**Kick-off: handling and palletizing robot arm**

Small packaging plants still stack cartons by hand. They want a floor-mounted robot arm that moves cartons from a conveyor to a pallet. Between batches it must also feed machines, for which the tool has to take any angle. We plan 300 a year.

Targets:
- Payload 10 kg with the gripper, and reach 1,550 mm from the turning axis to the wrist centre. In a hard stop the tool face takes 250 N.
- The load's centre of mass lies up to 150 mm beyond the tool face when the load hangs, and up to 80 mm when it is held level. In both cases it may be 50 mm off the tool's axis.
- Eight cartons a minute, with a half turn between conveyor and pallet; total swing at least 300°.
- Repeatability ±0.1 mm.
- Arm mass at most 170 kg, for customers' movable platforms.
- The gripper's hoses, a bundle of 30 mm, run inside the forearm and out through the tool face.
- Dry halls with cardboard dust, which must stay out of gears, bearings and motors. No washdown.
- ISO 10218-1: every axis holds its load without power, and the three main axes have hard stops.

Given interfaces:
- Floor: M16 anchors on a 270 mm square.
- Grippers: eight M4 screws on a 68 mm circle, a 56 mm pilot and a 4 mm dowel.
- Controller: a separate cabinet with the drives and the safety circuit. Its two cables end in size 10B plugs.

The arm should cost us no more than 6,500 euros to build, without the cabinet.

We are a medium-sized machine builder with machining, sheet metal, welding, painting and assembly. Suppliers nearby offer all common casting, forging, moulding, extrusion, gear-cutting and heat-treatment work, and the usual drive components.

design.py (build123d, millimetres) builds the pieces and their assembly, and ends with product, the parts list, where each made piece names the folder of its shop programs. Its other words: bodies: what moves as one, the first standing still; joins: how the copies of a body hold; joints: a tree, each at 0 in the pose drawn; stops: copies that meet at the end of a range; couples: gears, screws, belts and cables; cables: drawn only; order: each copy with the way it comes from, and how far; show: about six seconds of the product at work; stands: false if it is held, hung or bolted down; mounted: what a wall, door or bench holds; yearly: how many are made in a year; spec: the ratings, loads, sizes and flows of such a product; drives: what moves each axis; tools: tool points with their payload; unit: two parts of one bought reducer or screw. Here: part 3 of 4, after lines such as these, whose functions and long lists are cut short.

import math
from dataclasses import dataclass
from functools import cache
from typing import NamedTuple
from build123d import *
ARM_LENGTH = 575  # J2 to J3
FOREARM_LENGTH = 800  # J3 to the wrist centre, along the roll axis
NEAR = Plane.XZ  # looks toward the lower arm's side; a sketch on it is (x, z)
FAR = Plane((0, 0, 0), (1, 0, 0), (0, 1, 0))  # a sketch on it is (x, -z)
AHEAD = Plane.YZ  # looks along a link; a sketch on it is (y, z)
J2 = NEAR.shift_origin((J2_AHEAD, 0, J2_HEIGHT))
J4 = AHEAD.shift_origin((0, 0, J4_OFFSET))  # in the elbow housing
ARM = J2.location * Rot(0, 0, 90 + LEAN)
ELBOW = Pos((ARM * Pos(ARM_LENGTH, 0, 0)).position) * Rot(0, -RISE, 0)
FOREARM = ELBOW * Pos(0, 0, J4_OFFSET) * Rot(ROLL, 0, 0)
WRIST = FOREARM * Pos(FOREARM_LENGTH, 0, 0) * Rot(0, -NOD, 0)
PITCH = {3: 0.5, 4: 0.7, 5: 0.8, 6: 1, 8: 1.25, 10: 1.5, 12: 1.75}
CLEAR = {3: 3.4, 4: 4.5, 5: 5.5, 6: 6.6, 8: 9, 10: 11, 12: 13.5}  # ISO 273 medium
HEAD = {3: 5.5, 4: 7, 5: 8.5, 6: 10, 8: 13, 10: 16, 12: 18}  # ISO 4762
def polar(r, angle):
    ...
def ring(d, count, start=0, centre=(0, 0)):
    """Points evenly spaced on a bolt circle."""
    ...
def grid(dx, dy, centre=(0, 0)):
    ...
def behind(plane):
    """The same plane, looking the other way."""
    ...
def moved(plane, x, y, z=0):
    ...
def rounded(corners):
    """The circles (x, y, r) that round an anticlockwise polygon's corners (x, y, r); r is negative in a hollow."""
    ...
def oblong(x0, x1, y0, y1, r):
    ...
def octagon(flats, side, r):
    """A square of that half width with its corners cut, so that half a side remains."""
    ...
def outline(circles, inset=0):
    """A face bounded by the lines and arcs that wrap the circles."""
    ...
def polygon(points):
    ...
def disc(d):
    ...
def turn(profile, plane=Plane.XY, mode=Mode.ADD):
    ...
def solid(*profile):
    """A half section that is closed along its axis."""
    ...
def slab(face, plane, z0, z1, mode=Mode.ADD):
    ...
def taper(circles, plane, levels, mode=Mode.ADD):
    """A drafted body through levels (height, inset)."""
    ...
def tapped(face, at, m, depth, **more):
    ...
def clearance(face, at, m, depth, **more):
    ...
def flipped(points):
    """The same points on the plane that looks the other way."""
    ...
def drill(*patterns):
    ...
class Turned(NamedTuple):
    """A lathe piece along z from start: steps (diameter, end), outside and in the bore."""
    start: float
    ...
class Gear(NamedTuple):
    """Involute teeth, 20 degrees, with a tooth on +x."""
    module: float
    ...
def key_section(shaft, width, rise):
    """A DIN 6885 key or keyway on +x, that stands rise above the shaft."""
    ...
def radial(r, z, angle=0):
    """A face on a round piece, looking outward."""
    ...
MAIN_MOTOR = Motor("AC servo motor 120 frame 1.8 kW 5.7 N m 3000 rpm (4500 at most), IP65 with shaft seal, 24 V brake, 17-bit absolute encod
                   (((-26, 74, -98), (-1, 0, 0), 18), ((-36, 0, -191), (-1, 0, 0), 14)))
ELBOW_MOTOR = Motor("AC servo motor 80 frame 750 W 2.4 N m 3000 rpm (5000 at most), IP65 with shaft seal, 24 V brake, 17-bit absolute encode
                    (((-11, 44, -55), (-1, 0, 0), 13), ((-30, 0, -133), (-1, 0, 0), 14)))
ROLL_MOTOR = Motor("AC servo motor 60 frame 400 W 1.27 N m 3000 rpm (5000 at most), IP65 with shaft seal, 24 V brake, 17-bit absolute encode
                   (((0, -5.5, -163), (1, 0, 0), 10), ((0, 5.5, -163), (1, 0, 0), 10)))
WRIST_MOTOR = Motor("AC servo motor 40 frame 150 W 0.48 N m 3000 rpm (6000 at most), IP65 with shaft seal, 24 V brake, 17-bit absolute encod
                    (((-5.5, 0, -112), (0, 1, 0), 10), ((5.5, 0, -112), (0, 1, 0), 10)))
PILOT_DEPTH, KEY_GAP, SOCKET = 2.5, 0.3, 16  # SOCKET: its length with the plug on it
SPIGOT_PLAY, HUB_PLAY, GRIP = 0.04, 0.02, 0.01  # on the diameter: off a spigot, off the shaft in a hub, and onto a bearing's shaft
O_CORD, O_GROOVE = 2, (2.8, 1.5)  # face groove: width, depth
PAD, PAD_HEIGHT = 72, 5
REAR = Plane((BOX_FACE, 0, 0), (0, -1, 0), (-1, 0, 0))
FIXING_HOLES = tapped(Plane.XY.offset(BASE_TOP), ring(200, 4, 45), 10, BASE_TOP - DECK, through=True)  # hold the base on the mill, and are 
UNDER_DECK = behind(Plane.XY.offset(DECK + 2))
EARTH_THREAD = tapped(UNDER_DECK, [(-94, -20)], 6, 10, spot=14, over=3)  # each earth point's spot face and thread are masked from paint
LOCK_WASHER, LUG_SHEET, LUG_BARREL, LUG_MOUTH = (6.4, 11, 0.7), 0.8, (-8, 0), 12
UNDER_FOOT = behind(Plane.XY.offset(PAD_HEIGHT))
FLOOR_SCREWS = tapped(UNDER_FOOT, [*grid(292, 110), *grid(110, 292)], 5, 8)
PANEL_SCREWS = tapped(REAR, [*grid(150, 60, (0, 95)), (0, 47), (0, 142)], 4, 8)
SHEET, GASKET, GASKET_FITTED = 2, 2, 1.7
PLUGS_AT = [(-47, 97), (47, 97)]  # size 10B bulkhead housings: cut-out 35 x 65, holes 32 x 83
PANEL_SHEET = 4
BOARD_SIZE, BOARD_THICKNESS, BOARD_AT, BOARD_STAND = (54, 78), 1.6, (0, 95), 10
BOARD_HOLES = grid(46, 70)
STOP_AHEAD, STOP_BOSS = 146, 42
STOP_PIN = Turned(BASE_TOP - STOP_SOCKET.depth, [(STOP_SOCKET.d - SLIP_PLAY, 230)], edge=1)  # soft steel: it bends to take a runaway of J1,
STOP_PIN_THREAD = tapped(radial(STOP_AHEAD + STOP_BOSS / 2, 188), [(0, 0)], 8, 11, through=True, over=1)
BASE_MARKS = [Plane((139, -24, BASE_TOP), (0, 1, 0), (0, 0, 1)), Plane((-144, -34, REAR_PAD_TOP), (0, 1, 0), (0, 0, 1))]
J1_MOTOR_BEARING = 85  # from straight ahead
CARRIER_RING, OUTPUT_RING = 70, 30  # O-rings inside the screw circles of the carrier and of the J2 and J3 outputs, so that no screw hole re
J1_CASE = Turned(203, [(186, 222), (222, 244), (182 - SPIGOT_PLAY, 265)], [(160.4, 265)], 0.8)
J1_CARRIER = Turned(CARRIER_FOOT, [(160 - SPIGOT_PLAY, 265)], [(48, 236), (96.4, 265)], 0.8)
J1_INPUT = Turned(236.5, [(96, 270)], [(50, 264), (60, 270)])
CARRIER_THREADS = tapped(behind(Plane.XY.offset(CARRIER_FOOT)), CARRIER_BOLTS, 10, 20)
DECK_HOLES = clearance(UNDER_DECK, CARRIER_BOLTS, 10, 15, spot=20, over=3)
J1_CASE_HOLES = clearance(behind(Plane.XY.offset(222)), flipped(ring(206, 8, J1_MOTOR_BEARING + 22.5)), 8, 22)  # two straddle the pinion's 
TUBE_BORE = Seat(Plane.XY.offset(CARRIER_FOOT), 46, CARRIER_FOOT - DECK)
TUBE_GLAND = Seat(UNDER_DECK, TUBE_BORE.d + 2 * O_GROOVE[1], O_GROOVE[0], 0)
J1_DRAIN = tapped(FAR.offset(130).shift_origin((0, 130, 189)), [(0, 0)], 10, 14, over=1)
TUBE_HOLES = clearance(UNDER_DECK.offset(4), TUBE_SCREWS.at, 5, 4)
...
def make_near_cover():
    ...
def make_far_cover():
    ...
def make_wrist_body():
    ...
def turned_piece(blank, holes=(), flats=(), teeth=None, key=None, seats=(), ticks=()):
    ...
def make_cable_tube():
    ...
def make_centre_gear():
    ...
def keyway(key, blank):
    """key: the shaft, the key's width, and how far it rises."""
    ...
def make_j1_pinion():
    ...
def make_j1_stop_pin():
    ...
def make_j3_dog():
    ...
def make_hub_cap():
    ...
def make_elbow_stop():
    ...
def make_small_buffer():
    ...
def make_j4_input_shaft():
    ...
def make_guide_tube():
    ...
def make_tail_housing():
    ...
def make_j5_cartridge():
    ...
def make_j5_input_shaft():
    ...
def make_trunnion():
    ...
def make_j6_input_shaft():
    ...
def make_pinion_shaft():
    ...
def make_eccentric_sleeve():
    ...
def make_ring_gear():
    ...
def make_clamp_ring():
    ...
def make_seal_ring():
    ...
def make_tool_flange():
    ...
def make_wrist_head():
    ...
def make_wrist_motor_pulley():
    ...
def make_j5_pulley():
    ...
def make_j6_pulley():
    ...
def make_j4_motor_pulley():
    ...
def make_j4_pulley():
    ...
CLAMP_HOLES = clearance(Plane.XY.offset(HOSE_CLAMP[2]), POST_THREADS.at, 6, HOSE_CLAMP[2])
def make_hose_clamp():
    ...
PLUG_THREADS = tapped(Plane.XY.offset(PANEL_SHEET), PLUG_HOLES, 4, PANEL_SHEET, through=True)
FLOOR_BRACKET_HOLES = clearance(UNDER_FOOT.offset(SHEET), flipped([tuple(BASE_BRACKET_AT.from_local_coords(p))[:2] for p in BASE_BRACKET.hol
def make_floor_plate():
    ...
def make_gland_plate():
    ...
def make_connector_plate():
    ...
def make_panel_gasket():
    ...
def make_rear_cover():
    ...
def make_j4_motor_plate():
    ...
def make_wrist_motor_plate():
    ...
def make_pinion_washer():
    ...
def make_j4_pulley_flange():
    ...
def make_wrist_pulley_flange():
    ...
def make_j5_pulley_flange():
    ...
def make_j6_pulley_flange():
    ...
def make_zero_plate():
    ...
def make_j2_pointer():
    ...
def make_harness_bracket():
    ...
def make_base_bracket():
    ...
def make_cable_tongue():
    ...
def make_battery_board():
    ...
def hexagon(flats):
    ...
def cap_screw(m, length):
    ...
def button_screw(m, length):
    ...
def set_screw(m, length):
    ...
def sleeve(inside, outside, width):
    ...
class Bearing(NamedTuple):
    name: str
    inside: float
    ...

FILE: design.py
THIN_BEARING = Bearing("deep groove ball bearing 6812-2RS 60x78x10", 60, 78, 10, 69, 104)
ROLL_BEARING = Bearing("deep groove ball bearing 6813-2RS 65x85x10", 65, 85, 10, 75, 130)
TAIL_BEARING = Bearing("deep groove ball bearing 6811-2RS 55x72x9", 55, 72, 9, 63.5, 83)
SMALL_BEARING = Bearing("deep groove ball bearing 688-2RS 8x16x5", 8, 16, 5, 10.8, 4)
INPUT_BEARING = Bearing("deep groove ball bearing 6900-2RS 10x22x6", 10, 22, 6, 14, 9)
NEEDLE_BEARING = Bearing("drawn cup needle roller bearing HK0912 9x13x12", 9, 13, 12, 11.8, 4.5)  # its inner ring is the cage of needles, which run on the shaft
FLANGE_BEARING = Bearing("crossed roller bearing 70x90x10", 70, 90, 10, 80, 190)


@cache
def lip_seal(shaft, outside, width):
    with BuildPart() as seal:
        walls = min(2.4, (outside - shaft) / 3)
        turn([(shaft, 0), (outside, 0), (outside, width), (outside - walls, width), (outside - walls, 1.5), (shaft + walls, 1.5), (shaft + walls, width - 1), (shaft, width - 1)])
    return seal.part


@cache
def o_ring(inside):
    with BuildPart() as seal:
        Torus((inside + O_CORD) / 2, O_CORD / 2)
    return seal.part


def o_groove(inside, face):
    """A face groove in a bought unit; the face looks out of the metal."""
    middle, (width, depth) = inside + O_CORD, O_GROOVE
    turn([(middle - width, 0), (middle + width, 0), (middle + width, -depth), (middle - width, -depth)], face, Mode.SUBTRACT)


def in_groove(face):
    return face.location * Pos(0, 0, -O_GROOVE[1] / 2)


@cache
def grommet(hole, sheet):
    with BuildPart() as part:
        turn([(hole - 8, -2), (hole + 5, -2), (hole + 5, 0), (hole, 0), (hole, sheet), (hole + 5, sheet), (hole + 5, sheet + 2), (hole - 8, sheet + 2)])
    return part.part


@cache
def gland():
    """A slit rubber insert that seals round each cable of the bundle, and grips it."""
    flange, waist = GLAND_HOLE + 5, GLAND_HOLE + 1.4
    with BuildPart() as part:
        turn(solid((flange, -2), (flange, 0), (waist, 0), (waist, BRACKET_SHEET), (flange, BRACKET_SHEET), (flange, BRACKET_SHEET + 2)))
        for (x, y), d in BUNDLE.items():
            slab(disc(d), Plane((x, y, 0)), -2, BRACKET_SHEET + 2, Mode.SUBTRACT)
    return part.part


@cache
def cable_tie():
    """Through two slots of the tongue, whose inner face lies on y = 0, and round the four wrist cables."""
    half, depth = TIE_SLOTS / 2 - TIE[1] / 2, TONGUE.sheet + 2 * (WRIST_LANES[0][0] + THIN_CABLE / 2)
    loop = rounded([(-half, 0, 0.2), (half, 0, 0.2), (half - 1, depth + 0.4, 4), (1 - half, depth + 0.4, 4)])
    with BuildPart() as tie:
        slab(outline(loop, -TIE[1]), Plane.XY, -TIE[0] / 2, TIE[0] / 2)
        slab(polygon(grid(5, 4, (0, -2))), Plane.XY, -2.5, 2.5)
        slab(outline(loop), Plane.XY, -TIE[0], TIE[0], Mode.SUBTRACT)
    return tie.part


@cache
def j2_buffer():
    (d, height), (m, length) = J2_BUFFER, BUFFER_STUD
    with BuildPart() as buffer:
        turn(solid((m, -length), (m, 0), (d, 0), (d, height - 2), (d - 4, height)))
    return buffer.part


def socket_face(socket):
    place, heading, _ = socket
    return Plane(place, z_dir=heading)


def motor_socket(socket):
    """A keyed round socket, with its plug's coupling nut."""
    d = socket[2]
    turn(solid((d - 2, -3), (d - 2, 6), (d, 6), (d, SOCKET - 4), (d - 2, SOCKET)), socket_face(socket))


def motor_section(motor, corner):
    return octagon(motor.frame / 2, motor.frame / 2 - corner, motor.frame / 30)


def motor_flutes(motor, z0, z1):
    """Room for the key at each corner, and the cooling grooves."""
    for x, y in ring(2 * math.hypot(*motor.bolts[0]), 4, 45):
        slab(disc(HEAD[motor.screw] + 2.5), Plane((x, y, 0)), z0, z1, Mode.SUBTRACT)
    if motor is MAIN_MOTOR:
        for a in range(0, 360, 90):
            for y in (-25, -18, 18, 25):
                slab(polygon(grid(4, 3, (motor.frame / 2, y))), Plane.XY.rotated((0, 0, a)), z0, min(z1, -66 if a % 180 == 0 else -118), Mode.SUBTRACT)


@cache
def motor_stator(motor):
    back, (d, _, _), (width, start, end, height) = motor.brake - motor.length, motor.shaft, motor.box
    with BuildPart() as stator:
        slab(outline(oblong(*[s * motor.frame / 2 for s in (-1, 1, -1, 1)], motor.frame / 12)), Plane.XY, -motor.flange, 0)
        slab(outline(motor_section(motor, 0.16 * motor.frame)), Plane.XY, back, -motor.flange)
        motor_flutes(motor, back, -motor.flange)
        turn(solid((motor.pilot - SPIGOT_PLAY, 0), (motor.pilot - SPIGOT_PLAY, PILOT_DEPTH - 0.4), (motor.pilot - 1, PILOT_DEPTH)))
        edge = min(height, 12) / 3
        taper(oblong(-width / 2, width / 2, start, end, width / 5), FAR, [(motor.frame / 2 - 2, 0), (motor.frame / 2 + height - edge, 0.5), (motor.frame / 2 + height, 0.5 + edge)])
        if not motor.back_sockets:
            motor_socket(motor.sockets[0])
        turn(solid((d + 0.1, back), (d + 0.1, back + 5), (0.5 * motor.frame + 1, back + 5), (0.5 * motor.frame + 1, -motor.flange - 4), (d + 3.1, -motor.flange - 4), (d + 3.1, PILOT_DEPTH)), mode=Mode.SUBTRACT)
        drill(clearance(Plane.XY, motor.bolts, motor.screw, motor.flange))
        if motor.frame >= ELBOW_MOTOR.frame:
            o_groove(motor.pilot + 1, Plane.XY)
    return stator.part


def end_thread(motor):
    return tapped(Plane.XY.offset(motor.shaft[2]), [(0, 0)], motor.end_screw, 2.5 * motor.end_screw)


@cache
def motor_rotor(motor):
    back, (d, shoulder, end) = motor.brake - motor.length, motor.shaft
    with BuildPart() as rotor:
        turn(solid((d, -motor.length - 8), (d, back + 5.5), (0.5 * motor.frame, back + 5.5), (0.5 * motor.frame, -motor.flange - 4.5), (d + 3, -motor.flange - 4.5), (d + 3, shoulder), (d - HUB_PLAY, shoulder), (d - HUB_PLAY, end - 0.5), (d - 1, end)))
        slab(key_section(d, motor.key[0] - 0.02, motor.key[1]), Plane.XY, shoulder + 3, end - 2)
        drill(end_thread(motor))
    return rotor.part


@cache
def motor_brake(motor):
    with BuildPart() as brake:
        slab(outline(motor_section(motor, 0.21 * motor.frame)), Plane.XY, -motor.length, motor.brake - motor.length)
        motor_flutes(motor, -motor.length, motor.brake - motor.length)
        slab(disc(motor.shaft[0] + 0.1), Plane.XY, -motor.length, 0, Mode.SUBTRACT)
    return brake.part


@cache
def motor_encoder(motor):
    (d, length), back = motor.cap, -motor.length
    with BuildPart() as encoder:
        turn(solid((d - 6, back - length), (d - 1, back - length + 2.5), (d, back)))
        slab(disc(motor.shaft[0] + 0.1), Plane.XY, back - 9, back, Mode.SUBTRACT)
        motor_socket(motor.sockets[1])
        if motor.back_sockets:
            slab(disc(24), Plane.XY, back - length - 11.5, back - length)
            motor_socket(motor.sockets[0])
    return encoder.part


def j1_case():
    with BuildPart() as case:
        turn(J1_CASE.profile())
        drill(J1_CASE_HOLES)
        o_groove(185, Plane.XY.offset(244))
    return case.part


def j1_carrier():
    with BuildPart() as carrier:
        turn(J1_CARRIER.profile())
        drill(CARRIER_THREADS)
        o_groove(CARRIER_RING, CARRIER_THREADS.face)
    return carrier.part


def case_holes(unit):
    sunk = unit.case_screw + 0.5
    return clearance(Plane.XY.offset(CASE_FRONT - sunk), unit.case_bolts, unit.case_screw, CASE_FRONT - CASE_SEAT - sunk, spot=HEAD[unit.case_screw] + 1, over=sunk)


def output_threads(unit):
    return tapped(Plane.XY.offset(OUTPUT_FACE), unit.output_bolts, unit.output_screw, 2 * unit.output_screw)


def cycloid_case(unit):
    with BuildPart() as case:
        turn(Turned(CASE_BACK, [(unit.spigot - SPIGOT_PLAY, CASE_SEAT), (unit.case, CASE_FRONT)], [(unit.output + 0.4, CASE_FRONT)], 1).profile())
        drill(case_holes(unit))
        o_groove(unit.spigot + 3, behind(Plane.XY.offset(CASE_SEAT)))
    return case.part


def cycloid_output(unit):
    with BuildPart() as output:
        turn(Turned(CASE_BACK + 1, [(unit.output - SPIGOT_PLAY, OUTPUT_FACE)], [(unit.motor.shaft[0] + 14.4, 66), (16, OUTPUT_FACE)], 0.8).profile())
        drill(output_threads(unit))
        o_groove(OUTPUT_RING, Plane.XY.offset(OUTPUT_FACE))
    return output.part


def draw_seat(unit):
    return unit.motor_face + unit.motor.shaft[2] + DRAW_SCREW - 2 * unit.motor.end_screw


def cycloid_input(unit):
    (d, shoulder, end), m = unit.motor.shaft, unit.motor.end_screw
    blank = Turned(unit.motor_face + shoulder, [(d + 14, 65.5)], [(d, unit.motor_face + end + 2), (CLEAR[m], draw_seat(unit)), (HEAD[m] + 1, 65.5)])
    with BuildPart() as shaft:
        turn(blank.profile())
        keyway(unit.motor.keyed, blank._replace(outside=blank.inside[:1]))
    return shaft.part


def j4_part(blank, holes, seal, face):
    with BuildPart() as part:
        add(turned_piece(blank, holes))
        o_groove(seal, face)
    return part.part


def j5_wave_generator():
    with BuildPart() as wave:
        turn(J5_WAVE.profile())
        slab(polygon(grid(4, 10, (D_FLAT + 2.02, 0))), Plane.XY, J5_WAVE.start + 0.4, J5_WAVE.end - 0.4)
    return wave.part


def bevel_set_screw(teeth):
    return tapped(radial(7, 18.1) if teeth == BEVEL_TEETH[0] else radial(7, 15), [(0, 0)], 3, 4, through=True)


def bevel_gear(teeth, mate, end, shaft=8, hub=14):
    """The apex lies at the origin, and the hub points to +z."""
    cone = math.atan2(teeth, mate)
    distance = BEVEL_MODULE * math.hypot(teeth, mate) / 2
    virtual = Gear(BEVEL_MODULE, teeth / math.cos(cone), 0, 0, backlash=BEVEL_BACKLASH)
    centre, inner = virtual.module * virtual.teeth / 2, 1 - BEVEL_FACE / distance
    back = Plane((distance * math.sin(cone), 0, distance * math.cos(cone)), (math.cos(cone), 0, -math.sin(cone)), (math.sin(cone), 0, math.cos(cone)))
    flank = [(x - centre, y) for x, y in (polar(r, virtual.half_angle(r)) for r in (centre + BEVEL_MODULE * f for f in (-1.4, -0.5, 0, 0.5, 1)))]
    tooth = [back.from_local_coords(p) for p in flank + flipped(flank[::-1])]
    root = back.from_local_coords((-1.25 * BEVEL_MODULE, 0))
    hub_end = bevel_set_screw(teeth).face.origin.Z + 2.1
    with BuildPart() as gear:
        turn([(shaft, root.Z * inner), (2 * root.X * inner, root.Z * inner), (2 * root.X, root.Z), (2 * root.X - 1, root.Z + 1.5), (hub, root.Z + 1.5), (hub, hub_end), (10.5, hub_end), (10.5, end), (shaft, end)])
        with PolarLocations(0, teeth):
            add(Solid.make_loft([Wire.make_polygon([p * f for p in tooth]) for f in (inner, 1)], True), mode=Mode.ADD)
        drill(bevel_set_screw(teeth))
    return gear.part


BELT_BACK = {3: 1.2, 5: 1.7}


def belt(driver, driven, span):
    """The driven pulley stands at the origin, and the driver at span."""
    # The back of the belt, without its teeth
    wheels = [(0, 0, driven.outside / 2), (*span, driver.outside / 2)]
    with BuildPart() as band:
        slab(outline(wheels, -BELT_BACK[driven.pitch]), Plane.XY, driven.z0 + 0.25, driven.z1 - 0.25)
        slab(outline(wheels), Plane.XY, driven.z0, driven.z1, Mode.SUBTRACT)
    return band.part


def belt_name(driver, driven, span):
    length = outline([(0, 0, driven.teeth * driven.pitch / math.tau), (*span, driver.teeth * driver.pitch / math.tau)]).outer_wire().length
    return f"toothed belt HTD {round(length / driven.pitch) * driven.pitch}-{driven.pitch}M-{int(driven.z1 - driven.z0 - 0.5)}"


@cache
def connector():
    # A size 10B bulkhead housing with its insert, standing on z = 0
    hook = rounded([(44, 10, 2), (40, 42, 4), (14, 58, 3), (8, 52, 2), (21, 45, 5), (17, 34, 5), (4, 34, 1), (4, 18, 2), (24, 8, 3)])
    with BuildPart() as plug:
        slab(outline(oblong(-21.5, 21.5, -46.5, 46.5, 4)), Plane.XY, 0, 4)
        slab(outline(oblong(-19, 19, -36, 36, 4)), Plane.XY, 4, 28)
        slab(outline(oblong(-17, 17, -32, 32, 2)), Plane.XY, -16, 0)
        slab(outline(oblong(-15, 15, -30, 30, 2)), Plane.XY, 20, 28, Mode.SUBTRACT)
        for face in (AHEAD, Plane((0, 0, 0), (0, -1, 0), (-1, 0, 0))):
            for z0, z1 in ((19, 21), (-21, -19)):
                slab(outline(hook), face, z0, z1)
            slab(disc(7), moved(face, 33, 32), -19, 19)
            for rivet in ((33, 32), (24, 15)):
                slab(disc(5), moved(face, *rivet), -22, 22)
        drill(clearance(Plane.XY.offset(4), grid(32, 83), 4, 4, spot=8, over=50))
    return plug.part


def pulley_key(key):
    with BuildPart() as part:
        slab(key.plan(HUB_PLAY), Plane.XY, 0, key.width)
    return part.part


@cache
def earth_lug():
    """An angled ring lug for M6, with its barrel beside the screw's head."""
    with BuildPart() as lug:
        slab(disc(LOCK_WASHER[1]), Plane.XY, 0, LUG_SHEET)
        slab(polygon(grid(6.4, 4, (-3.2, 0))), Plane.XY, 0, LUG_SHEET)
        slab(polygon(grid(LUG_SHEET, 4, (LUG_SHEET / 2 - 6.4, 0))), Plane.XY, 0, 6)
        slab(disc(5), Plane((*LUG_BARREL, 0)), 4, LUG_MOUTH)
        slab(disc(3.2), Plane((*LUG_BARREL, 0)), 6, LUG_MOUTH, Mode.SUBTRACT)
        slab(disc(LOCK_WASHER[0]), Plane.XY, 0, LUG_SHEET, Mode.SUBTRACT)
    return lug.part


STANDOFF_THREAD = tapped(Plane.XY.offset(BOARD_STAND), [(0, 0)], 3, 6)


@cache
def standoff():
    with BuildPart() as post:
        slab(hexagon(5.5), Plane.XY, 0, BOARD_STAND)
        slab(disc(3), Plane.XY, -PANEL_SHEET, 0)
        drill(STANDOFF_THREAD)
    return post.part


# ================================================================ places
def at(*frames):
    place = Location()
    for frame in frames:
        place = place * (frame.location if isinstance(frame, Plane) else frame)
    return place


def up(z):
    return Pos(0, 0, z)


def spin(angle):
    return Rot(0, 0, angle)


PANEL_AT = at(REAR, up(GASKET_FITTED))
BOARD = at(behind(REAR.offset(GASKET_FITTED)), Pos(BOARD_AT[0], -BOARD_AT[1], BOARD_STAND))
EARTHS = [*EARTH_THREAD.places(), *TURRET_EARTH.places(), at(ARM, ARM_EARTH.places()[0])]
J1_GEAR = spin(J1_MOTOR_BEARING)
J1_ROTOR = at(J1_MOTOR, spin(90 - J1_MOTOR_BEARING + 180 / PINION_TEETH.teeth))
J3_OUTPUT, J3_CASE = at(ARM, Pos(ARM_LENGTH, 0, 0)), at(ELBOW, NEAR)
ROLL_FIXED, ROLL_OUTPUT, ROLL_INPUT = at(ELBOW, J4), at(FOREARM, AHEAD), at(ELBOW, J4, spin(KEY_WAY_IN))
ROLL_PULLEY, ROLL_DRIVE = at(ROLL_INPUT, behind(Plane.XY.offset(LOBE_FLOOR))), at(ELBOW, J4_MOTOR)
PITCH_FIXED, PITCH_OUTPUT, PIVOT_NEAR = at(FOREARM, J5_FAR), at(WRIST, FAR), at(WRIST, NEAR)
WRIST_PLATES = [at(FOREARM, J5_MOTOR), at(FOREARM, J6_MOTOR)]
WRIST_MOTORS = [at(WRIST_PLATES[0], spin(90)), at(WRIST_PLATES[1], spin(90))]
TOOL = at(WRIST, AHEAD)
J6_PINION = at(WRIST, PINION_AXIS, spin(180))  # a gap faces the ring gear's tooth
J6_INPUT = at(PIVOT_NEAR, spin(180 + 180 / BEVEL_TEETH[0]))
BEVEL_PINION = at(J6_INPUT, up(SHAFT_OFFSET))
MAIN_MOTORS, ELBOW_DRIVE = [at(J1_MOTOR), at(J2_MOTOR)], at(ELBOW, J3_MOTOR)
BRACKETS = [at(TURRET_BRACKET), at(ELBOW, ELBOW_BRACKET)]
EYE = BRACKET.eye_face
GLANDS = [at(AHEAD, Pos(0, PAD_HEIGHT + BASE_BRACKET.height - BASE_BRACKET.width / 2, BASE_BRACKET_AT.origin.X + BASE_BRACKET.foot / 2)), at(up(COLLAR_TOP), spin(90))]
TONGUE_PLACE = at(ROLL_OUTPUT, TONGUE_AT)
ENCODERS = [at(MAIN_MOTORS[0], spin(-90)), MAIN_MOTORS[1]]  # each turned so that its socket looks to the rear
MARKS = [*(at(face) for face in (*BASE_MARKS, SKIRT_MARK)), at(ARM, SHOULDER_MARK)]

SMALL_BEARINGS = [at(PITCH_FIXED, up(55)), at(PITCH_FIXED, up(70)), *(at(WRIST, PINION_AXIS, up(z)) for z in PINION_BEARINGS)]
NEEDLE_PLACE = at(WRIST, PINION_AXIS, up(WRIST_FACE - NEEDLE_BEARING.width))
INPUT_BEARINGS = [at(PIVOT_NEAR, up(z)) for z in (BEVEL_BACK, TRUNNION_NOSE - INPUT_BEARING.width)]
KEYS = [at(PITCH_FIXED, J5_KEY.floor), at(J6_INPUT, J6_KEY.floor), at(ROLL_INPUT, J4_KEY.floor)]
THIN_BEARINGS = [up(CENTRE_BEARING_AT), at(PIVOT_NEAR, up(PIVOT_BOSS - THIN_BEARING.width))]
J4_SPAN, J5_SPAN, J6_SPAN = flipped([J4_MOTOR_AT])[0], (J5_MOTOR_AT[0] - FOREARM_LENGTH, -J5_MOTOR_AT[1]), (J6_MOTOR_AT[0] - FOREARM_LENGTH, J6_MOTOR_AT[1])


def on(frame, holes, lift=0):
    return [at(frame, place) for place in holes.places(lift)]


def motor_screws(frame, motor):
    return on(frame, clearance(behind(Plane.XY.offset(-motor.flange)), flipped(motor.bolts), motor.screw, motor.flange))


def on_flat(frame, holes, flat, length):
    """A set screw whose tip stands on a flat."""
    return on(frame, holes, flat + length - holes.face.origin.X)


CAP, BUTTON, GRUB = "ISO4762", "ISO7380", "ISO4026"
# The earth screws go in dry, with the serrated washer between lug and casting. The others have threadlocker, and the plugs thread sealant
SCREWS = {  # name: standard, thread, length, body, places
    "Floor plate screw": (BUTTON, 5, 8, "base", FLOOR_SCREWS.places(SHEET)),
    "Connector plate screw": (CAP, 4, 12, "base", PANEL_SCREWS.places(GASKET_FITTED + PANEL_SHEET)),
    "Connector screw": (CAP, 4, 8, "base", on(PANEL_AT, PLUG_THREADS, 4)),
    "Board screw": (CAP, 3, 6, "base", [at(BOARD, Pos(x, y, BOARD_THICKNESS)) for x, y in BOARD_HOLES]),
    "Cable tube screw": (CAP, 5, 12, "base", TUBE_HOLES.places()),
    "J1 carrier screw": (CAP, 10, 30, "base", DECK_HOLES.places()),
    "Base earth screw": (CAP, 6, 8, "base", [at(EARTHS[0], up(LUG_SHEET + LOCK_WASHER[2]))]),
    "Turret earth screw": (CAP, 6, 8, "turret", [at(EARTHS[1], up(LUG_SHEET + LOCK_WASHER[2]))]),
    "Arm earth screw": (CAP, 6, 8, "lower arm", [at(EARTHS[2], up(LUG_SHEET + LOCK_WASHER[2]))]),
    "Stop pin screw": (GRUB, 8, 10, "base", STOP_PIN_THREAD.places(10 + (STOP_PIN.outside[0][0] - STOP_BOSS) / 2)),
    "Fixing hole plug": (GRUB, 10, 10, "base", FIXING_HOLES.places()),
    "J1 drain plug": (GRUB, 10, 10, "base", J1_DRAIN.places(-1)),
    "Base bracket screw": (BUTTON, 5, 6, "base", FLOOR_BRACKET_HOLES.places()),
    "Base zero screw": (BUTTON, 3, 6, "base", [p for face in BASE_MARKS for p in mark_threads(face).places(SHEET)]),
    "J1 case screw": (CAP, 8, 35, "turret", J1_CASE_HOLES.places()),
    "Centre gear screw": (CAP, 5, 20, "J1 gear", on(J1_GEAR, CENTRE_HOLES)),
    "J1 pinion screw": (CAP, 6, 16, "J1 rotor", [at(J1_ROTOR, up(J1_PINION.end + PINION_WASHER[1]))]),
    "J1 motor screw": (CAP, 8, 25, "turret", motor_screws(MAIN_MOTORS[0], MAIN_MOTOR)),
    "J2 motor screw": (CAP, 8, 25, "turret", motor_screws(MAIN_MOTORS[1], MAIN_MOTOR)),
    "Grease plug": (GRUB, 10, 10, "turret", J1_PORTS.places() + J2_PORTS.places()),
    "J2 case screw": (CAP, 6, 25, "turret", on(J2, case_holes(SHOULDER_REDUCER))),
    "Hose clamp screw": (CAP, 6, 25, "turret", on(POST_MIDDLE, CLAMP_HOLES)),
    "J2 zero screw": (BUTTON, 3, 6, "turret", mark_threads(J2_MARK).places(SHEET)),
    "Skirt zero screw": (BUTTON, 3, 6, "turret", mark_threads(SKIRT_MARK).places(SHEET)),
    "Arm zero screw": (BUTTON, 3, 6, "lower arm", on(ARM, SHOULDER_MARK_THREADS, SHEET)),
    "Gland plate screw": (CAP, 3, 8, "turret", GLAND_THREADS.places(BRACKET_SHEET)),
    "J2 draw screw": (CAP, 6, DRAW_SCREW, "J2 rotor", [at(J2, up(draw_seat(SHOULDER_REDUCER)))]),
    "J3 draw screw": (CAP, 5, DRAW_SCREW, "J3 rotor", [at(J3_CASE, up(draw_seat(ELBOW_REDUCER)))]),
    "Turret bracket screw": (CAP, 5, 10, "turret", TURRET_BRACKET_THREADS.places(BRACKET_SHEET)),
    "J2 output screw": (CAP, 10, 55, "lower arm", on(ARM, SHOULDER_HOLES)),
    "J2 grease screw": (CAP, 10, 25, "lower arm", on(ARM, SHOULDER_PORT)),
    "J3 output screw": (CAP, 8, 45, "lower arm", on(ARM, ELBOW_HOLES)),
    "Hub cap screw": (CAP, 10, 25, "lower arm", on(ARM, ELBOW_PORT, HUB_CAP.inside[0][1])),
    "Dog screw": (CAP, 8, 25, "lower arm", on(ARM, DOG_THREAD, ARM_DOG.inside[0][1])),
    "J3 case screw": (CAP, 5, 25, "elbow", on(J3_CASE, case_holes(ELBOW_REDUCER))),
    "J3 motor screw": (CAP, 6, 20, "elbow", motor_screws(ELBOW_DRIVE, ELBOW_MOTOR)),
    "Elbow stop screw": (CAP, 12, 50, "elbow", on(ELBOW, STOP_THREAD, STOP_SLEEVE[2])),
    "Buffer screw": (CAP, 10, 25, "elbow", on(ELBOW, BUFFER_THREADS, BUFFER_SLEEVE[2])),
    "J3 grease plug": (GRUB, 10, 10, "elbow", on(ELBOW, J3_OUTLET[1], -0.5)),
    "J4 inlet plug": (GRUB, 8, 8, "elbow", on(ELBOW, J4_PORTS[0][1])),
    "J4 outlet plug": (GRUB, 8, 8, "elbow", on(ELBOW, J4_PORTS[1][1])),
    "Tail housing screw": (BUTTON, 4, 10, "elbow", on(ROLL_FIXED, TAIL_HOLES)),
    "Elbow bracket screw": (CAP, 5, 10, "elbow", on(ELBOW, ELBOW_BRACKET_THREADS, BRACKET_SHEET)),
    "J4 reducer screw": (CAP, 5, 20, "elbow", on(ELBOW, J4_HOLES)),
    "J4 motor screw": (CAP, 5, 12, "elbow", motor_screws(ROLL_DRIVE, ROLL_MOTOR)),
    "J4 plate screw": (CAP, 5, 16, "elbow", on(ELBOW, J4_PLATE_THREADS, J4_PLATE_SHEET)),
    "Key hole plug": (GRUB, 8, 8, "elbow", on(ELBOW, KEY_HOLE, -0.5)),
    "Rear cover screw": (BUTTON, 4, 12, "elbow", on(ELBOW, REAR_SCREWS, REAR_COVER)),
    "J4 shaft screw": (CAP, 3, 10, "J4 shaft", on(ROLL_INPUT, J4_SHAFT_HOLES)),
    "J4 set screw": (GRUB, 4, 5, "J4 shaft", on_flat(ROLL_PULLEY, J4_SET_SCREW, J4_KEY.top, 5)),
    "J4 end screw": (BUTTON, 5, 12, "J4 rotor", [at(ROLL_DRIVE, up(J4_DRIVER.z1 + ROLL_WASHER[1]))]),
    "Guide tube screw": (CAP, 5, 16, "forearm", on(ROLL_OUTPUT, GUIDE_HOLES._replace(at=[p for p in GUIDE_HOLES.at if p not in TONGUE_SCREWS]))),
    "Tongue screw": (CAP, 5, 16, "forearm", on(ROLL_OUTPUT, GUIDE_HOLES._replace(at=TONGUE_SCREWS), TONGUE.sheet)),
    "J5 grease plug": (GRUB, 5, 5, "forearm", on(PITCH_FIXED, J5_PORTS[1])),
    "Zero hole plug": (GRUB, 5, 5, "forearm", on(FOREARM, PRONG_PIN_THREAD)),
    "Wave generator screw": (BUTTON, 3, 8, "J5 shaft", [at(PITCH_FIXED, behind(Plane.XY.offset(J5_WAVE.start - WAVE_WASHER[2])))]),
    "Forearm screw": (CAP, 5, 30, "forearm", on(ROLL_OUTPUT, J4_OUTPUT_HOLES)),
    "J5 motor screw": (CAP, 4, 10, "forearm", motor_screws(WRIST_MOTORS[0], WRIST_MOTOR)),
    "J6 motor screw": (CAP, 4, 10, "forearm", motor_screws(WRIST_MOTORS[1], WRIST_MOTOR)),
    "J5 plate screw": (CAP, 4, 10, "forearm", on(FOREARM, PLATE_THREADS[1], WRIST_PLATE_SHEET)),
    "J6 plate screw": (CAP, 4, 10, "forearm", on(FOREARM, PLATE_THREADS[0], WRIST_PLATE_SHEET)),
    "Cartridge screw": (CAP, 4, 10, "forearm", on(PITCH_FIXED, CARTRIDGE_HOLES[0])),
    "J5 reducer screw": (CAP, 3, 25, "forearm", on(PITCH_FIXED, CARTRIDGE_HOLES[1])),
    "Near cover screw": (CAP, 4, 12, "forearm", on(FOREARM, COVER_THREADS[0], COVER_SEAT - SEAM)),
    "Far cover screw": (CAP, 4, 12, "forearm", on(FOREARM, COVER_THREADS[1], COVER_SEAT - SEAM)),
    "J5 end screw": (BUTTON, 3, 8, "J5 rotor", [at(WRIST_MOTORS[0], up(WRIST_DRIVER.z1 + WRIST_WASHER[1]))]),
    "J6 end screw": (BUTTON, 3, 8, "J6 rotor", [at(WRIST_MOTORS[1], up(WRIST_DRIVER.z1 + WRIST_WASHER[1]))]),
    "J5 flange screw": (BUTTON, 3, 6, "J5 shaft", on(PITCH_FIXED, J5_FLANGE_THREAD, WRIST_WASHER[1])),
    "J6 flange screw": (BUTTON, 3, 6, "J6 shaft", on(J6_INPUT, J6_FLANGE_THREADS, WRIST_WASHER[1])),
    "J6 set screw": (GRUB, 3, 4, "J6 shaft", on_flat(J6_INPUT, J6_SET_SCREW, J6_KEY.top, 4)),
    "Bevel pinion screw": (GRUB, 3, 4, "J6 shaft", on_flat(BEVEL_PINION, bevel_set_screw(BEVEL_TEETH[0]), D_FLAT, 4)),
    "Bevel gear screw": (GRUB, 3, 4, "J6 pinion", on_flat(J6_PINION, bevel_set_screw(BEVEL_TEETH[1]), D_FLAT, 4)),
    "Rocking screw": (GRUB, 4, 8, "wrist", on(WRIST, ROCKING_THREADS, ECCENTRIC_FLAT.at + ECCENTRICITY + 8 - ROCKING_THREADS.face.origin.Z)),
    "J6 inlet plug": (GRUB, 6, 6, "wrist", on(WRIST, J6_INLET[1])),
    "J6 outlet plug": (GRUB, 6, 6, "wrist", on(TOOL, J6_OUTLET, -0.5)),
    "J5 output screw": (CAP, 4, 16, "wrist", on(PITCH_OUTPUT, J5_OUTPUT_HOLES)),
    "Trunnion screw": (CAP, 4, 25, "wrist", on(PIVOT_NEAR, TRUNNION_HOLES)),
    "Head screw": (CAP, 5, 20, "wrist", on(TOOL, HEAD_HOLES)),
    "Seal ring screw": (CAP, 3, 10, "wrist", on(TOOL, SEAL_RING_HOLES)),
    "Ring gear screw": (CAP, 4, 16, "flange", on(TOOL, RING_GEAR_HOLES)),
}


def screws(name):
    standard, m, length, _, places = SCREWS[name]
    return [place * {CAP: cap_screw, BUTTON: button_screw, GRUB: set_screw}[standard](m, length) for place in places]


if __name__ == "__main__":
    assembly = Compound(children=[
        Location() * make_base(),  # Base-1
        at(UNDER_FOOT) * make_floor_plate(),  # Floor plate-1
        at(REAR) * make_panel_gasket(),  # Panel gasket-1
        PANEL_AT * make_connector_plate(),  # Connector plate-1
        at(PANEL_AT, Pos(*PLUGS_AT[0], PANEL_SHEET)) * connector(),  # Power connector-1
        at(PANEL_AT, Pos(*PLUGS_AT[1], PANEL_SHEET)) * connector(),  # Encoder connector-1
        *[at(BOARD, Pos(x, y, -BOARD_STAND)) * standoff() for x, y in BOARD_HOLES],  # Standoff
        BOARD * make_battery_board(),  # Battery board-1
        *[at(place, up(LOCK_WASHER[2])) * earth_lug() for place in EARTHS],  # Earth lug
        *[place * sleeve(*LOCK_WASHER) for place in EARTHS],  # Earth lock washer
        Pos(STOP_AHEAD, 0, 0) * make_j1_stop_pin(),  # J1 stop pin-1
        at(BASE_BRACKET_AT) * make_base_bracket(),  # Base bracket-1
        up(COLLAR_TOP) * make_gland_plate(),  # Gland plate-1
        *[place * gland() for place in GLANDS],  # Harness gland
        *[at(face) * j2_buffer() for face in J2_BUFFER_SEATS],  # J2 buffer
        at(UNDER_DECK, up(-TUBE_GLAND.depth / 2)) * o_ring(TUBE_BORE.d),  # Cable tube O-ring-1
        Location() * make_cable_tube(),  # Cable tube-1
        *[place * make_zero_plate() for place in MARKS],  # Zero plate
        at(J2_MARK) * make_j2_pointer(),  # J2 pointer-1
        Location() * j1_carrier(),  # J1 reducer carrier-1
        Location() * j1_case(),  # J1 reducer case-1
        J1_GEAR * turned_piece(J1_INPUT, [INPUT_THREADS]),  # J1 reducer input-1
        in_groove(CARRIER_THREADS.face) * o_ring(CARRIER_RING),  # J1 carrier O-ring-1
        in_groove(Plane.XY.offset(244)) * o_ring(185),  # J1 case O-ring-1
        J1_GEAR * make_centre_gear(),  # Centre gear-1
        Location() * make_turret(),  # Turret-1
        at(behind(Plane.XY.offset(308))) * lip_seal(46, 62, 7),  # J1 tube seal-1
        J1_ROTOR * make_j1_pinion(),  # J1 pinion-1
        at(J1_ROTOR, up(J1_PINION.end)) * make_pinion_washer(),  # Pinion washer-1
        *[place * motor_stator(MAIN_MOTOR) for place in MAIN_MOTORS],  # Main motor stator
        *[place * motor_rotor(MAIN_MOTOR) for place in (J1_ROTOR, MAIN_MOTORS[1])],  # Main motor rotor
        *[place * motor_brake(MAIN_MOTOR) for place in MAIN_MOTORS],  # Main motor brake
        *[place * motor_encoder(MAIN_MOTOR) for place in ENCODERS],  # Main motor encoder
        *[place * in_groove(Plane.XY) * o_ring(MAIN_MOTOR.pilot + 1) for place in MAIN_MOTORS],  # Main motor O-ring
        at(POST_MIDDLE) * make_hose_clamp(),  # Hose clamp-1
        *[place * make_harness_bracket() for place in BRACKETS],  # Harness bracket
        *[at(place, EYE) * grommet(BRACKET.eye, BRACKET_SHEET) for place in BRACKETS],  # Grommet
        *[ARM * Pos(x, y, ARM_BACK[0][0]) * grommet(ARM_WINDOW, ARM_BACK_WALL) for x, y in ARM_WINDOWS],  # Arm grommet
        at(J2) * cycloid_case(SHOULDER_REDUCER),  # J2 reducer case-1
        ARM * cycloid_output(SHOULDER_REDUCER),  # J2 reducer output-1
        at(J2) * cycloid_input(SHOULDER_REDUCER),  # J2 reducer input-1
        in_groove(behind(J2.offset(CASE_SEAT))) * o_ring(SHOULDER_REDUCER.spigot + 3),  # J2 case O-ring-1
        ARM * in_groove(Plane.XY.offset(OUTPUT_FACE)) * o_ring(OUTPUT_RING),  # J2 output O-ring-1
        ARM * make_lower_arm(),  # Lower arm-1
        at(ARM, ELBOW_PORT.face) * make_hub_cap(),  # Hub cap-1
        on(ARM, DOG_THREAD)[0] * make_j3_dog(),  # J3 dog-1
        J3_CASE * cycloid_case(ELBOW_REDUCER),  # J3 reducer case-1
        J3_OUTPUT * cycloid_output(ELBOW_REDUCER),  # J3 reducer output-1
        J3_CASE * cycloid_input(ELBOW_REDUCER),  # J3 reducer input-1
        J3_CASE * in_groove(behind(Plane.XY.offset(CASE_SEAT))) * o_ring(ELBOW_REDUCER.spigot + 3),  # J3 case O-ring-1
        J3_OUTPUT * in_groove(Plane.XY.offset(OUTPUT_FACE)) * o_ring(OUTPUT_RING),  # J3 output O-ring-1
        ELBOW * make_elbow_housing(),  # Elbow housing-1
        ELBOW_DRIVE * motor_stator(ELBOW_MOTOR),  # J3 motor stator-1
        ELBOW_DRIVE * motor_rotor(ELBOW_MOTOR),  # J3 motor rotor-1
        ELBOW_DRIVE * motor_brake(ELBOW_MOTOR),  # J3 motor brake-1
        ELBOW_DRIVE * motor_encoder(ELBOW_MOTOR),  # J3 motor encoder-1
        ELBOW_DRIVE * in_groove(Plane.XY) * o_ring(ELBOW_MOTOR.pilot + 1),  # J3 motor O-ring-1
        on(ELBOW, STOP_THREAD)[0] * make_elbow_stop(),  # Elbow stop-1
        *[place * make_small_buffer() for place in on(ELBOW, BUFFER_THREADS)],  # Small buffer
        on(ELBOW, STOP_THREAD)[0] * sleeve(*STOP_SLEEVE),  # Stop sleeve-1
        *[place * sleeve(*BUFFER_SLEEVE) for place in on(ELBOW, BUFFER_THREADS)],  # Buffer sleeve
        ROLL_FIXED * j4_part(J4_FIXED, [J4_FIXED_THREADS], J4_RING, J4_FIXED_THREADS.face),  # J4 circular spline-1
        ROLL_OUTPUT * j4_part(J4_OUTPUT, [J4_OUTPUT_HOLES, J4_TUBE_THREADS], TUBE_RING, J4_TUBE_THREADS.face),  # J4 flexspline-1
        ROLL_FIXED * in_groove(J4_FIXED_THREADS.face) * o_ring(J4_RING),  # J4 case O-ring-1
        ROLL_OUTPUT * in_groove(J4_TUBE_THREADS.face) * o_ring(TUBE_RING),  # Guide tube O-ring-1
        at(ROLL_FIXED, up(J4_SEAL_AT)) * lip_seal(*J4_SEAL),  # J4 shaft seal-1
        at(ROLL_INPUT, up(J4_SHAFT.inside[0][1])) * lip_seal(*J4_INNER_SEAL),  # Guide tube seal-1
        TONGUE_PLACE * make_cable_tongue(),  # Cable tongue-1
        *[at(TONGUE_PLACE, Pos(0, TONGUE.foot / 2, z)) * cable_tie() for z in TIES_AT],  # Cable tie
        ROLL_INPUT * turned_piece(J4_WAVE, [J4_WAVE_THREADS]),  # J4 wave generator-1
        ROLL_INPUT * make_j4_input_shaft(),  # J4 input shaft-1
        ROLL_PULLEY * make_j4_pulley(),  # J4 pulley-1
        ROLL_OUTPUT * make_guide_tube(),  # Guide tube-1
        ROLL_DRIVE * make_j4_motor_plate(),  # J4 motor plate-1
        ROLL_DRIVE * motor_stator(ROLL_MOTOR),  # J4 motor stator-1
        ROLL_DRIVE * motor_rotor(ROLL_MOTOR),  # J4 motor rotor-1
        ROLL_DRIVE * motor_brake(ROLL_MOTOR),  # J4 motor brake-1
        ROLL_DRIVE * motor_encoder(ROLL_MOTOR),  # J4 motor encoder-1
        ROLL_DRIVE * make_j4_motor_pulley(),  # J4 motor pulley-1
        at(ROLL_DRIVE, up(J4_DRIVER.z1)) * make_j4_pulley_flange(),  # J4 pulley flange-1
        at(ELBOW, behind(J4.offset(LOBE_FLOOR))) * belt(J4_DRIVER, J4_DRIVEN, J4_SPAN),  # J4 belt-1
        at(ELBOW, BARREL_BACK) * make_rear_cover(),  # Rear cover-1
        ROLL_FIXED * make_tail_housing(),  # Tail housing-1
        FOREARM * make_forearm(),  # Forearm-1
        at(FOREARM, NEAR) * make_near_cover(),  # Near cover-1
        at(FOREARM, FAR) * make_far_cover(),  # Far cover-1
        *[place * make_wrist_motor_plate() for place in WRIST_PLATES],  # Wrist motor plate
        *[place * motor_stator(WRIST_MOTOR) for place in WRIST_MOTORS],  # Wrist motor stator
        *[place * motor_rotor(WRIST_MOTOR) for place in WRIST_MOTORS],  # Wrist motor rotor
        *[place * motor_brake(WRIST_MOTOR) for place in WRIST_MOTORS],  # Wrist motor brake
        *[place * motor_encoder(WRIST_MOTOR) for place in WRIST_MOTORS],  # Wrist motor encoder
        *[place * make_wrist_motor_pulley() for place in WRIST_MOTORS],  # Wrist motor pulley
        *[at(place, up(WRIST_DRIVER.z1)) * make_wrist_pulley_flange() for place in WRIST_MOTORS],  # Wrist pulley flange
        PITCH_FIXED * belt(WRIST_DRIVER, J5_DRIVEN, J5_SPAN),  # J5 belt-1

        at(FOREARM, J5_NEAR) * belt(WRIST_DRIVER, J6_DRIVEN, J6_SPAN),  # J6 belt-1
        KEYS[0] * pulley_key(J5_KEY),  # J5 pulley key-1
        KEYS[1] * pulley_key(J6_KEY),  # J6 pulley key-1
        KEYS[2] * pulley_key(J4_KEY),  # J4 pulley key-1
        at(PITCH_FIXED, up(SEAM)) * sleeve(*J5_SHIM),  # J5 pulley shim-1
        at(J6_INPUT, up(TRUNNION_NOSE)) * sleeve(*J6_SHIM),  # J6 pulley shim-1
        at(PITCH_FIXED, up(J5_WAVE.start - WAVE_WASHER[2])) * sleeve(*WAVE_WASHER),  # Wave generator washer-1
        at(PITCH_FIXED, behind(Plane.XY.offset(J5_SEAL_AT + J5_SEAL[2]))) * lip_seal(*J5_SEAL),  # J5 shaft seal-1
        at(PIVOT_NEAR, behind(Plane.XY.offset(J6_SEAL_AT + J6_SEAL[2]))) * lip_seal(*J6_SEAL),  # J6 shaft seal-1
        PITCH_FIXED * make_j5_pulley(),  # J5 pulley-1
        at(PITCH_FIXED, J5_FLANGE_THREAD.face) * make_j5_pulley_flange(),  # J5 pulley flange-1
        PITCH_FIXED * make_j5_input_shaft(),  # J5 input shaft-1
        PITCH_FIXED * make_j5_cartridge(),  # J5 cartridge-1
        PITCH_FIXED * turned_piece(J5_FIXED, [J5_FIXED_THREADS]),  # J5 circular spline-1
        PITCH_OUTPUT * turned_piece(J5_OUTPUT, [J5_OUTPUT_HOLES]),  # J5 flexspline-1
        PITCH_FIXED * j5_wave_generator(),  # J5 wave generator-1
        WRIST * make_wrist_body(),  # Wrist body-1
        PIVOT_NEAR * make_trunnion(),  # Trunnion-1
        J6_INPUT * make_j6_input_shaft(),  # J6 input shaft-1
        J6_INPUT * make_j6_pulley(),  # J6 pulley-1
        at(J6_INPUT, J6_FLANGE_THREADS.face) * make_j6_pulley_flange(),  # J6 pulley flange-1
        BEVEL_PINION * bevel_gear(*BEVEL_TEETH, BEVEL_BACK - THRUST_SHIM[2] - SHAFT_OFFSET),  # Bevel pinion-1
        J6_PINION * bevel_gear(*BEVEL_TEETH[::-1], PINION_BEARINGS[0] - BEVEL_SHIM[2]),  # Bevel gear-1
        at(J6_INPUT, up(BEVEL_BACK - THRUST_SHIM[2])) * sleeve(*THRUST_SHIM),  # Bevel pinion shim-1
        at(J6_PINION, up(PINION_BEARINGS[0] - BEVEL_SHIM[2])) * sleeve(*BEVEL_SHIM),  # Bevel shim-1
        J6_PINION * make_pinion_shaft(),  # Pinion shaft-1
        at(WRIST, SLEEVE_AXIS, spin(90)) * make_eccentric_sleeve(),  # Eccentric sleeve-1
        TOOL * make_wrist_head(),  # Wrist head-1
        TOOL * make_seal_ring(),  # Seal ring-1
        at(TOOL, behind(Plane.XY.offset(SEAL_RING.end))) * lip_seal(78, 88, 5),  # Flange seal-1
        at(TOOL, up(WRIST_FACE - 3)) * lip_seal(54, 62, 5),  # Ring gear seal-1
        TOOL * make_ring_gear(),  # Ring gear-1
        TOOL * make_clamp_ring(),  # Clamp ring-1
        TOOL * make_tool_flange(),  # Tool flange-1
        at(TOOL, up(FLANGE_BEARING_AT)) * FLANGE_BEARING.inner(),  # Flange bearing inner ring-1
        at(TOOL, up(FLANGE_BEARING_AT)) * FLANGE_BEARING.outer(),  # Flange bearing outer ring-1
        *[place * THIN_BEARING.inner() for place in THIN_BEARINGS],  # Thin bearing inner ring
        *[place * THIN_BEARING.outer() for place in THIN_BEARINGS],  # Thin bearing outer ring
        *[place * SMALL_BEARING.inner() for place in SMALL_BEARINGS],  # Small bearing inner ring
        *[place * SMALL_BEARING.outer() for place in SMALL_BEARINGS],  # Small bearing outer ring
        *[place * INPUT_BEARING.inner() for place in INPUT_BEARINGS],  # Input bearing inner ring
        *[place * INPUT_BEARING.outer() for place in INPUT_BEARINGS],  # Input bearing outer ring
        at(ROLL_FIXED, up(J4_BEARING_AT)) * ROLL_BEARING.inner(),  # Roll bearing inner ring-1
        at(ROLL_FIXED, up(J4_BEARING_AT)) * ROLL_BEARING.outer(),  # Roll bearing outer ring-1
        at(ROLL_FIXED, up(BARREL_REAR - TAIL_BEARING.width)) * TAIL_BEARING.inner(),  # Tail bearing inner ring-1
        at(ROLL_FIXED, up(BARREL_REAR - TAIL_BEARING.width)) * TAIL_BEARING.outer(),  # Tail bearing outer ring-1
        NEEDLE_PLACE * NEEDLE_BEARING.inner(),  # Needle bearing inner ring-1
        NEEDLE_PLACE * NEEDLE_BEARING.outer(),  # Needle bearing outer ring-1
        *screws("Floor plate screw"),  # Floor plate screw
        *screws("Connector plate screw"),  # Connector plate screw
        *screws("Connector screw"),  # Connector screw
        *screws("Board screw"),  # Board screw
        *screws("Cable tube screw"),  # Cable tube screw
        *screws("J1 carrier screw"),  # J1 carrier screw
        *screws("Base earth screw"),  # Base earth screw
        *screws("Turret earth screw"),  # Turret earth screw
        *screws("Arm earth screw"),  # Arm earth screw
        *screws("Stop pin screw"),  # Stop pin screw
        *screws("Base zero screw"),  # Base zero screw
        *screws("J1 case screw"),  # J1 case screw
        *screws("Centre gear screw"),  # Centre gear screw
        *screws("J1 pinion screw"),  # J1 pinion screw
        *screws("J1 motor screw"),  # J1 motor screw
        *screws("J2 motor screw"),  # J2 motor screw
        *screws("Grease plug"),  # Grease plug
        *screws("J2 case screw"),  # J2 case screw
        *screws("Hose clamp screw"),  # Hose clamp screw
        *screws("J2 zero screw"),  # J2 zero screw
        *screws("Turret bracket screw"),  # Turret bracket screw
        *screws("J2 output screw"),  # J2 output screw
        *screws("J2 grease screw"),  # J2 grease screw
        *screws("J3 output screw"),  # J3 output screw
        *screws("Hub cap screw"),  # Hub cap screw
        *screws("Dog screw"),  # Dog screw
        *screws("J3 case screw"),  # J3 case screw
        *screws("J3 motor screw"),  # J3 motor screw
        *screws("Elbow stop screw"),  # Elbow stop screw
        *screws("Buffer screw"),  # Buffer screw
        *screws("Elbow bracket screw"),  # Elbow bracket screw
        *screws("J4 reducer screw"),  # J4 reducer screw
        *screws("J4 motor screw"),  # J4 motor screw
        *screws("J4 plate screw"),  # J4 plate screw
        *screws("Key hole plug"),  # Key hole plug
        *screws("Rear cover screw"),  # Rear cover screw
        *screws("J4 shaft screw"),  # J4 shaft screw
        *screws("J4 set screw"),  # J4 set screw
        *screws("J4 end screw"),  # J4 end screw
        *screws("Guide tube screw"),  # Guide tube screw
        *screws("Forearm screw"),  # Forearm screw
        *screws("J5 motor screw"),  # J5 motor screw
        *screws("J6 motor screw"),  # J6 motor screw
        *screws("J5 plate screw"),  # J5 plate screw
        *screws("J6 plate screw"),  # J6 plate screw
        *screws("Cartridge screw"),  # Cartridge screw
        *screws("J5 reducer screw"),  # J5 reducer screw
        *screws("Near cover screw"),  # Near cover screw
        *screws("Far cover screw"),  # Far cover screw
        *screws("J5 end screw"),  # J5 end screw
        *screws("J6 end screw"),  # J6 end screw
        *screws("J5 flange screw"),  # J5 flange screw
        *screws("J6 flange screw"),  # J6 flange screw
        *screws("J6 set screw"),  # J6 set screw
        *screws("Bevel pinion screw"),  # Bevel pinion screw
        *screws("Bevel gear screw"),  # Bevel gear screw
        *screws("J5 output screw"),  # J5 output screw
        *screws("Trunnion screw"),  # Trunnion screw
        *screws("Head screw"),  # Head screw
        *screws("Seal ring screw"),  # Seal ring screw
        *screws("Ring gear screw"),  # Ring gear screw
        *screws("Fixing hole plug"),  # Fixing hole plug
        *screws("J1 drain plug"),  # J1 drain plug
        *screws("Base bracket screw"),  # Base bracket screw
        *screws("Skirt zero screw"),  # Skirt zero screw
        *screws("Arm zero screw"),  # Arm zero screw
        *screws("Gland plate screw"),  # Gland plate screw
        *screws("J2 draw screw"),  # J2 draw screw
        *screws("J3 draw screw"),  # J3 draw screw
        *screws("J3 grease plug"),  # J3 grease plug
        *screws("J4 inlet plug"),  # J4 inlet plug
        *screws("J4 outlet plug"),  # J4 outlet plug
        *screws("Tail housing screw"),  # Tail housing screw
        *screws("Tongue screw"),  # Tongue screw
        *screws("J5 grease plug"),  # J5 grease plug
        *screws("Zero hole plug"),  # Zero hole plug
        *screws("Wave generator screw"),  # Wave generator screw
        *screws("Rocking screw"),  # Rocking screw
        *screws("J6 inlet plug"),  # J6 inlet plug
        *screws("J6 outlet plug"),  # J6 outlet plug
    ])


# ================================================================ product
BLACK, GREY, MOTOR_GREY = "#161616 paint", "#a9a9a9 paint", "#333335 paint"
IRON, DUCTILE, CAST_ALLOY, ALLOY = "cast iron", "ductile iron", "aluminium A356", "aluminium 6061-T6"
STEEL, GEAR_STEEL, MILD, SHEET_ALLOY, URETHANE = "steel C45", "alloy steel 42CrMo4", "mild steel S235", "aluminium 5052-H32", "TPU"
MADE = {  # name: material, finish
    "Base": (IRON, BLACK), "Floor plate": (MILD, BLACK), "Panel gasket": ("rubber NBR", "black rubber"), "Connector plate": (MILD, BLACK), "Battery board": ("FR4", "green plastic"),
    "Cable tube": (STEEL, "blackened steel"), "Zero plate": ("stainless steel 304", "stainless steel"), "Centre gear": (GEAR_STEEL, "steel"), "Turret": (DUCTILE, BLACK),
    "J1 pinion": (GEAR_STEEL, "steel"), "Pinion washer": (MILD, "zinc steel"), "Hose clamp": (ALLOY, BLACK), "Harness bracket": (MILD, BLACK),
    "Lower arm": (DUCTILE, GREY), "Hub cap": (ALLOY, BLACK), "Elbow housing": (CAST_ALLOY, GREY), "Elbow stop": (URETHANE, "black rubber"), "Small buffer": (URETHANE, "black rubber"),
    "J4 input shaft": (STEEL, "blackened steel"), "J4 pulley": (ALLOY, "aluminium"), "Guide tube": (STEEL, "blackened steel"), "J4 motor plate": (MILD, "zinc steel"), "J4 motor pulley": (ALLOY, "aluminium"),
    "J4 pulley flange": (MILD, "zinc steel"), "Rear cover": (SHEET_ALLOY, GREY), "Forearm": (CAST_ALLOY, GREY), "Near cover": (CAST_ALLOY, GREY), "Far cover": (CAST_ALLOY, GREY),
    "Wrist motor plate": (MILD, "zinc steel"), "Wrist motor pulley": (ALLOY, "aluminium"), "Wrist pulley flange": (MILD, "zinc steel"), "J5 pulley": (ALLOY, "aluminium"),
    "J5 input shaft": (GEAR_STEEL, "steel"), "J5 cartridge": (ALLOY, "aluminium"), "Wrist body": (CAST_ALLOY, GREY), "Trunnion": (STEEL, "blackened steel"), "J6 input shaft": (GEAR_STEEL, "steel"),
    "J6 pulley": ("aluminium 7075-T6", "aluminium"), "Pinion shaft": ("case-hardening steel 16MnCr5", "steel"), "Eccentric sleeve": (STEEL, "steel"), "Wrist head": (ALLOY, BLACK), "Seal ring": (ALLOY, BLACK),
    "Ring gear": (GEAR_STEEL, "steel"), "Clamp ring": (STEEL, "steel"), "Tool flange": (STEEL, "blackened steel"),
    "J1 stop pin": (MILD, "blackened steel"), "Base bracket": (MILD, BLACK), "Gland plate": (MILD, BLACK), "Tail housing": (ALLOY, GREY), "Cable tongue": (MILD, "zinc steel"), "J3 dog": (STEEL, "blackened steel"),
    "J2 pointer": ("stainless steel 304", "stainless steel"), "J5 pulley flange": (MILD, "zinc steel"), "J6 pulley flange": (MILD, "zinc steel"),
}


def bought(name, grams, finish="steel", material="steel", holes=()):
    return {"bought": name, "grams": grams, "finish": finish, "material": material, **({"threads": [t for h in holes for t in h.threads()]} if holes else {})}


def motor_pieces(label, motor):
    shares = {"stator": (0.5, ()), "rotor": (0.27, [end_thread(motor)]), "brake": (0.19, ()), "encoder": (0.04, ())}
    return {f"{label} {part}": bought(motor.name, round(motor.grams * share), "steel" if holes else MOTOR_GREY, "steel" if holes else "aluminium", holes) for part, (share, holes) in shares.items()}


def cycloid_pieces(label, unit):
    return {f"{label} reducer case": bought(unit.name, round(0.4 * unit.grams), "blackened steel"), f"{label} reducer output": bought(unit.name, round(0.53 * unit.grams), "blackened steel", holes=[output_threads(unit)]),
            f"{label} reducer input": bought(unit.name, round(0.07 * unit.grams))}


def bearing_pieces(label, bearing):
    inner = (bearing.race ** 2 - bearing.inside ** 2) / (bearing.outside ** 2 - bearing.inside ** 2)
    return {f"{label} bearing {side} ring": bought(bearing.name, round(bearing.grams * share, 1)) for side, share in (("inner", inner), ("outer", 1 - inner))}


def rubber(name, grams):
    return bought(name, grams, "black rubber", "rubber NBR")


def seal_piece(sizes, grams):
    return rubber("radial shaft seal {}x{}x{} NBR".format(*sizes), grams)


def o_ring_piece(inside):
    return {"bought": f"ORING {inside}x{O_CORD}", "material": "rubber NBR"}


J1_REDUCER, J4_REDUCER = "hollow cycloidal reducer RV-50C size, 32.54:1, 490 N m", "large-bore strain wave reducer size 32, 50:1, 43 N m, with crossed roller bearing"
J5_REDUCER = "flat strain wave reducer size 20, 80:1, 24 N m, with crossed roller bearing"
PIECES = {
    **{name: {"folder": name.lower().replace(" ", "_"), "material": material, "finish": finish} for name, (material, finish) in MADE.items()},
    **{name: {"bought": f"{standard} M{m}x{length}", "finish": "zinc steel" if "zero" in name else "blackened steel"} for name, (standard, m, length, _, _) in SCREWS.items()},
    **motor_pieces("Main motor", MAIN_MOTOR), **motor_pieces("J3 motor", ELBOW_MOTOR), **motor_pieces("J4 motor", ROLL_MOTOR), **motor_pieces("Wrist motor", WRIST_MOTOR),
    **cycloid_pieces("J2", SHOULDER_REDUCER), **cycloid_pieces("J3", ELBOW_REDUCER),
    **bearing_pieces("Thin", THIN_BEARING), **bearing_pieces("Small", SMALL_BEARING), **bearing_pieces("Input", INPUT_BEARING), **bearing_pieces("Flange", FLANGE_BEARING),
    **bearing_pieces("Roll", ROLL_BEARING), **bearing_pieces("Tail", TAIL_BEARING), **bearing_pieces("Needle", NEEDLE_BEARING),
    "J1 reducer carrier": bought(J1_REDUCER, 8200, holes=[CARRIER_THREADS]), "J1 reducer case": bought(J1_REDUCER, 5200, "blackened steel"), "J1 reducer input": bought(J1_REDUCER, 1200, holes=[INPUT_THREADS]),
    "J4 circular spline": bought(J4_REDUCER, 950, holes=[J4_FIXED_THREADS]), "J4 flexspline": bought(J4_REDUCER, 950, holes=[J4_TUBE_THREADS]), "J4 wave generator": bought(J4_REDUCER, 500, holes=[J4_WAVE_THREADS]),
    "J5 circular spline": bought(J5_REDUCER, 170, holes=[J5_FIXED_THREADS]), "J5 flexspline": bought(J5_REDUCER, 270, "aluminium"), "J5 wave generator": bought(J5_REDUCER, 80),
    "Bevel pinion": bought("straight bevel gear module 1, 18 teeth, case-hardened, lapped with its mate, bore 8", 10, holes=[bevel_set_screw(BEVEL_TEETH[0])]),
    "Bevel gear": bought("straight bevel gear module 1, 27 teeth, case-hardened, lapped with its mate, bore 8", 21, holes=[bevel_set_screw(BEVEL_TEETH[1])]),
    "J4 belt": rubber(belt_name(J4_DRIVER, J4_DRIVEN, J4_SPAN), 16), "J5 belt": rubber(belt_name(WRIST_DRIVER, J5_DRIVEN, J5_SPAN), 16), "J6 belt": rubber(belt_name(WRIST_DRIVER, J6_DRIVEN, J6_SPAN), 21),
    "J1 tube seal": rubber("radial shaft seal 46x62x7 NBR", 12), "Guide tube seal": seal_piece(J4_INNER_SEAL, 6), "Flange seal": rubber("radial shaft seal 78x88x5 NBR", 10),
    "Ring gear seal": rubber("radial shaft seal 54x62x5 NBR", 6), "Grommet": rubber("split cable grommet for a 36 hole, bore 28", 5), "Arm grommet": rubber("split cable grommet for a 44 hole, bore 36", 9),
    "J4 shaft seal": seal_piece(J4_SEAL, 22), "J5 shaft seal": seal_piece(J5_SEAL, 0.7), "J6 shaft seal": seal_piece(J6_SEAL, 1.5), "J4 case O-ring": o_ring_piece(J4_RING), "Guide tube O-ring": o_ring_piece(TUBE_RING),
    "Harness gland": rubber("slit sealing and strain relief insert for 12 cables, for a 44 hole", 9), "Cable tie": bought("cable tie 3.6 wide", 0.4, "black plastic", "PA6"),
    "J2 buffer": {**bought("polyurethane buffer 40x20 with a stud M8x8", 45, "black rubber", "TPU"), "threads": [{"male": True, "d": 8, "pitch": PITCH[8], "from": (0, 0, 0), "to": (0, 0, -BUFFER_STUD[1])}]},
    "J1 carrier O-ring": o_ring_piece(CARRIER_RING), "Cable tube O-ring": o_ring_piece(TUBE_BORE.d), "J1 case O-ring": o_ring_piece(185), "Main motor O-ring": o_ring_piece(MAIN_MOTOR.pilot + 1), "J3 motor O-ring": o_ring_piece(ELBOW_MOTOR.pilot + 1),
    "J2 case O-ring": o_ring_piece(SHOULDER_REDUCER.spigot + 3), "J2 output O-ring": o_ring_piece(OUTPUT_RING),
    "J3 case O-ring": o_ring_piece(ELBOW_REDUCER.spigot + 3), "J3 output O-ring": o_ring_piece(OUTPUT_RING),
    "Power connector": bought("heavy-duty bulkhead connector size 10B, keyed, 42 poles, 250 V 10 A, two latch levers", 190, "#d2d2d2 paint", "aluminium"),
    "Encoder connector": bought("heavy-duty bulkhead connector size 10B, keyed, 42 poles, shielded, two latch levers", 190, "#d2d2d2 paint", "aluminium"),
    "Earth lug": bought("angled ring cable lug M6, 2.5 mm2, tinned", 2, "zinc steel", "copper"), "Earth lock washer": bought("serrated lock washer DIN 6798 A 6.4", 0.4, "zinc steel"),
    **{f"{axis} pulley key": bought(f"parallel key DIN 6885 A {key.width}x{key.width}x{key.length}", 0.06 * key.width ** 2) for axis, key in (("J4", J4_KEY), ("J5", J5_KEY), ("J6", J6_KEY))},
    "J5 pulley shim": bought("steel spacer ring 8.1x10.5x1", 0.3), "J6 pulley shim": bought("steel spacer ring 10.1x13x1", 0.4),
    "Bevel shim": bought("precision shim ring 8.1x10.5x0.5", 0.15), "Bevel pinion shim": bought("precision shim ring 8.1x12x0.5", 0.25), "Wave generator washer": bought("steel washer 3.2x12x1", 0.8),
    "Stop sleeve": bought("steel spacer sleeve 13x22x28", 54), "Buffer sleeve": bought("steel spacer sleeve 10.5x18x10", 13),
    "Standoff": {**bought("hexagon standoff M3x10, male and female", 2, "brass", "brass"), "threads": [*STANDOFF_THREAD.threads(), {"male": True, "d": 3, "pitch": PITCH[3], "from": (0, 0, 0), "to": (0, 0, -PANEL_SHEET)}]},
}
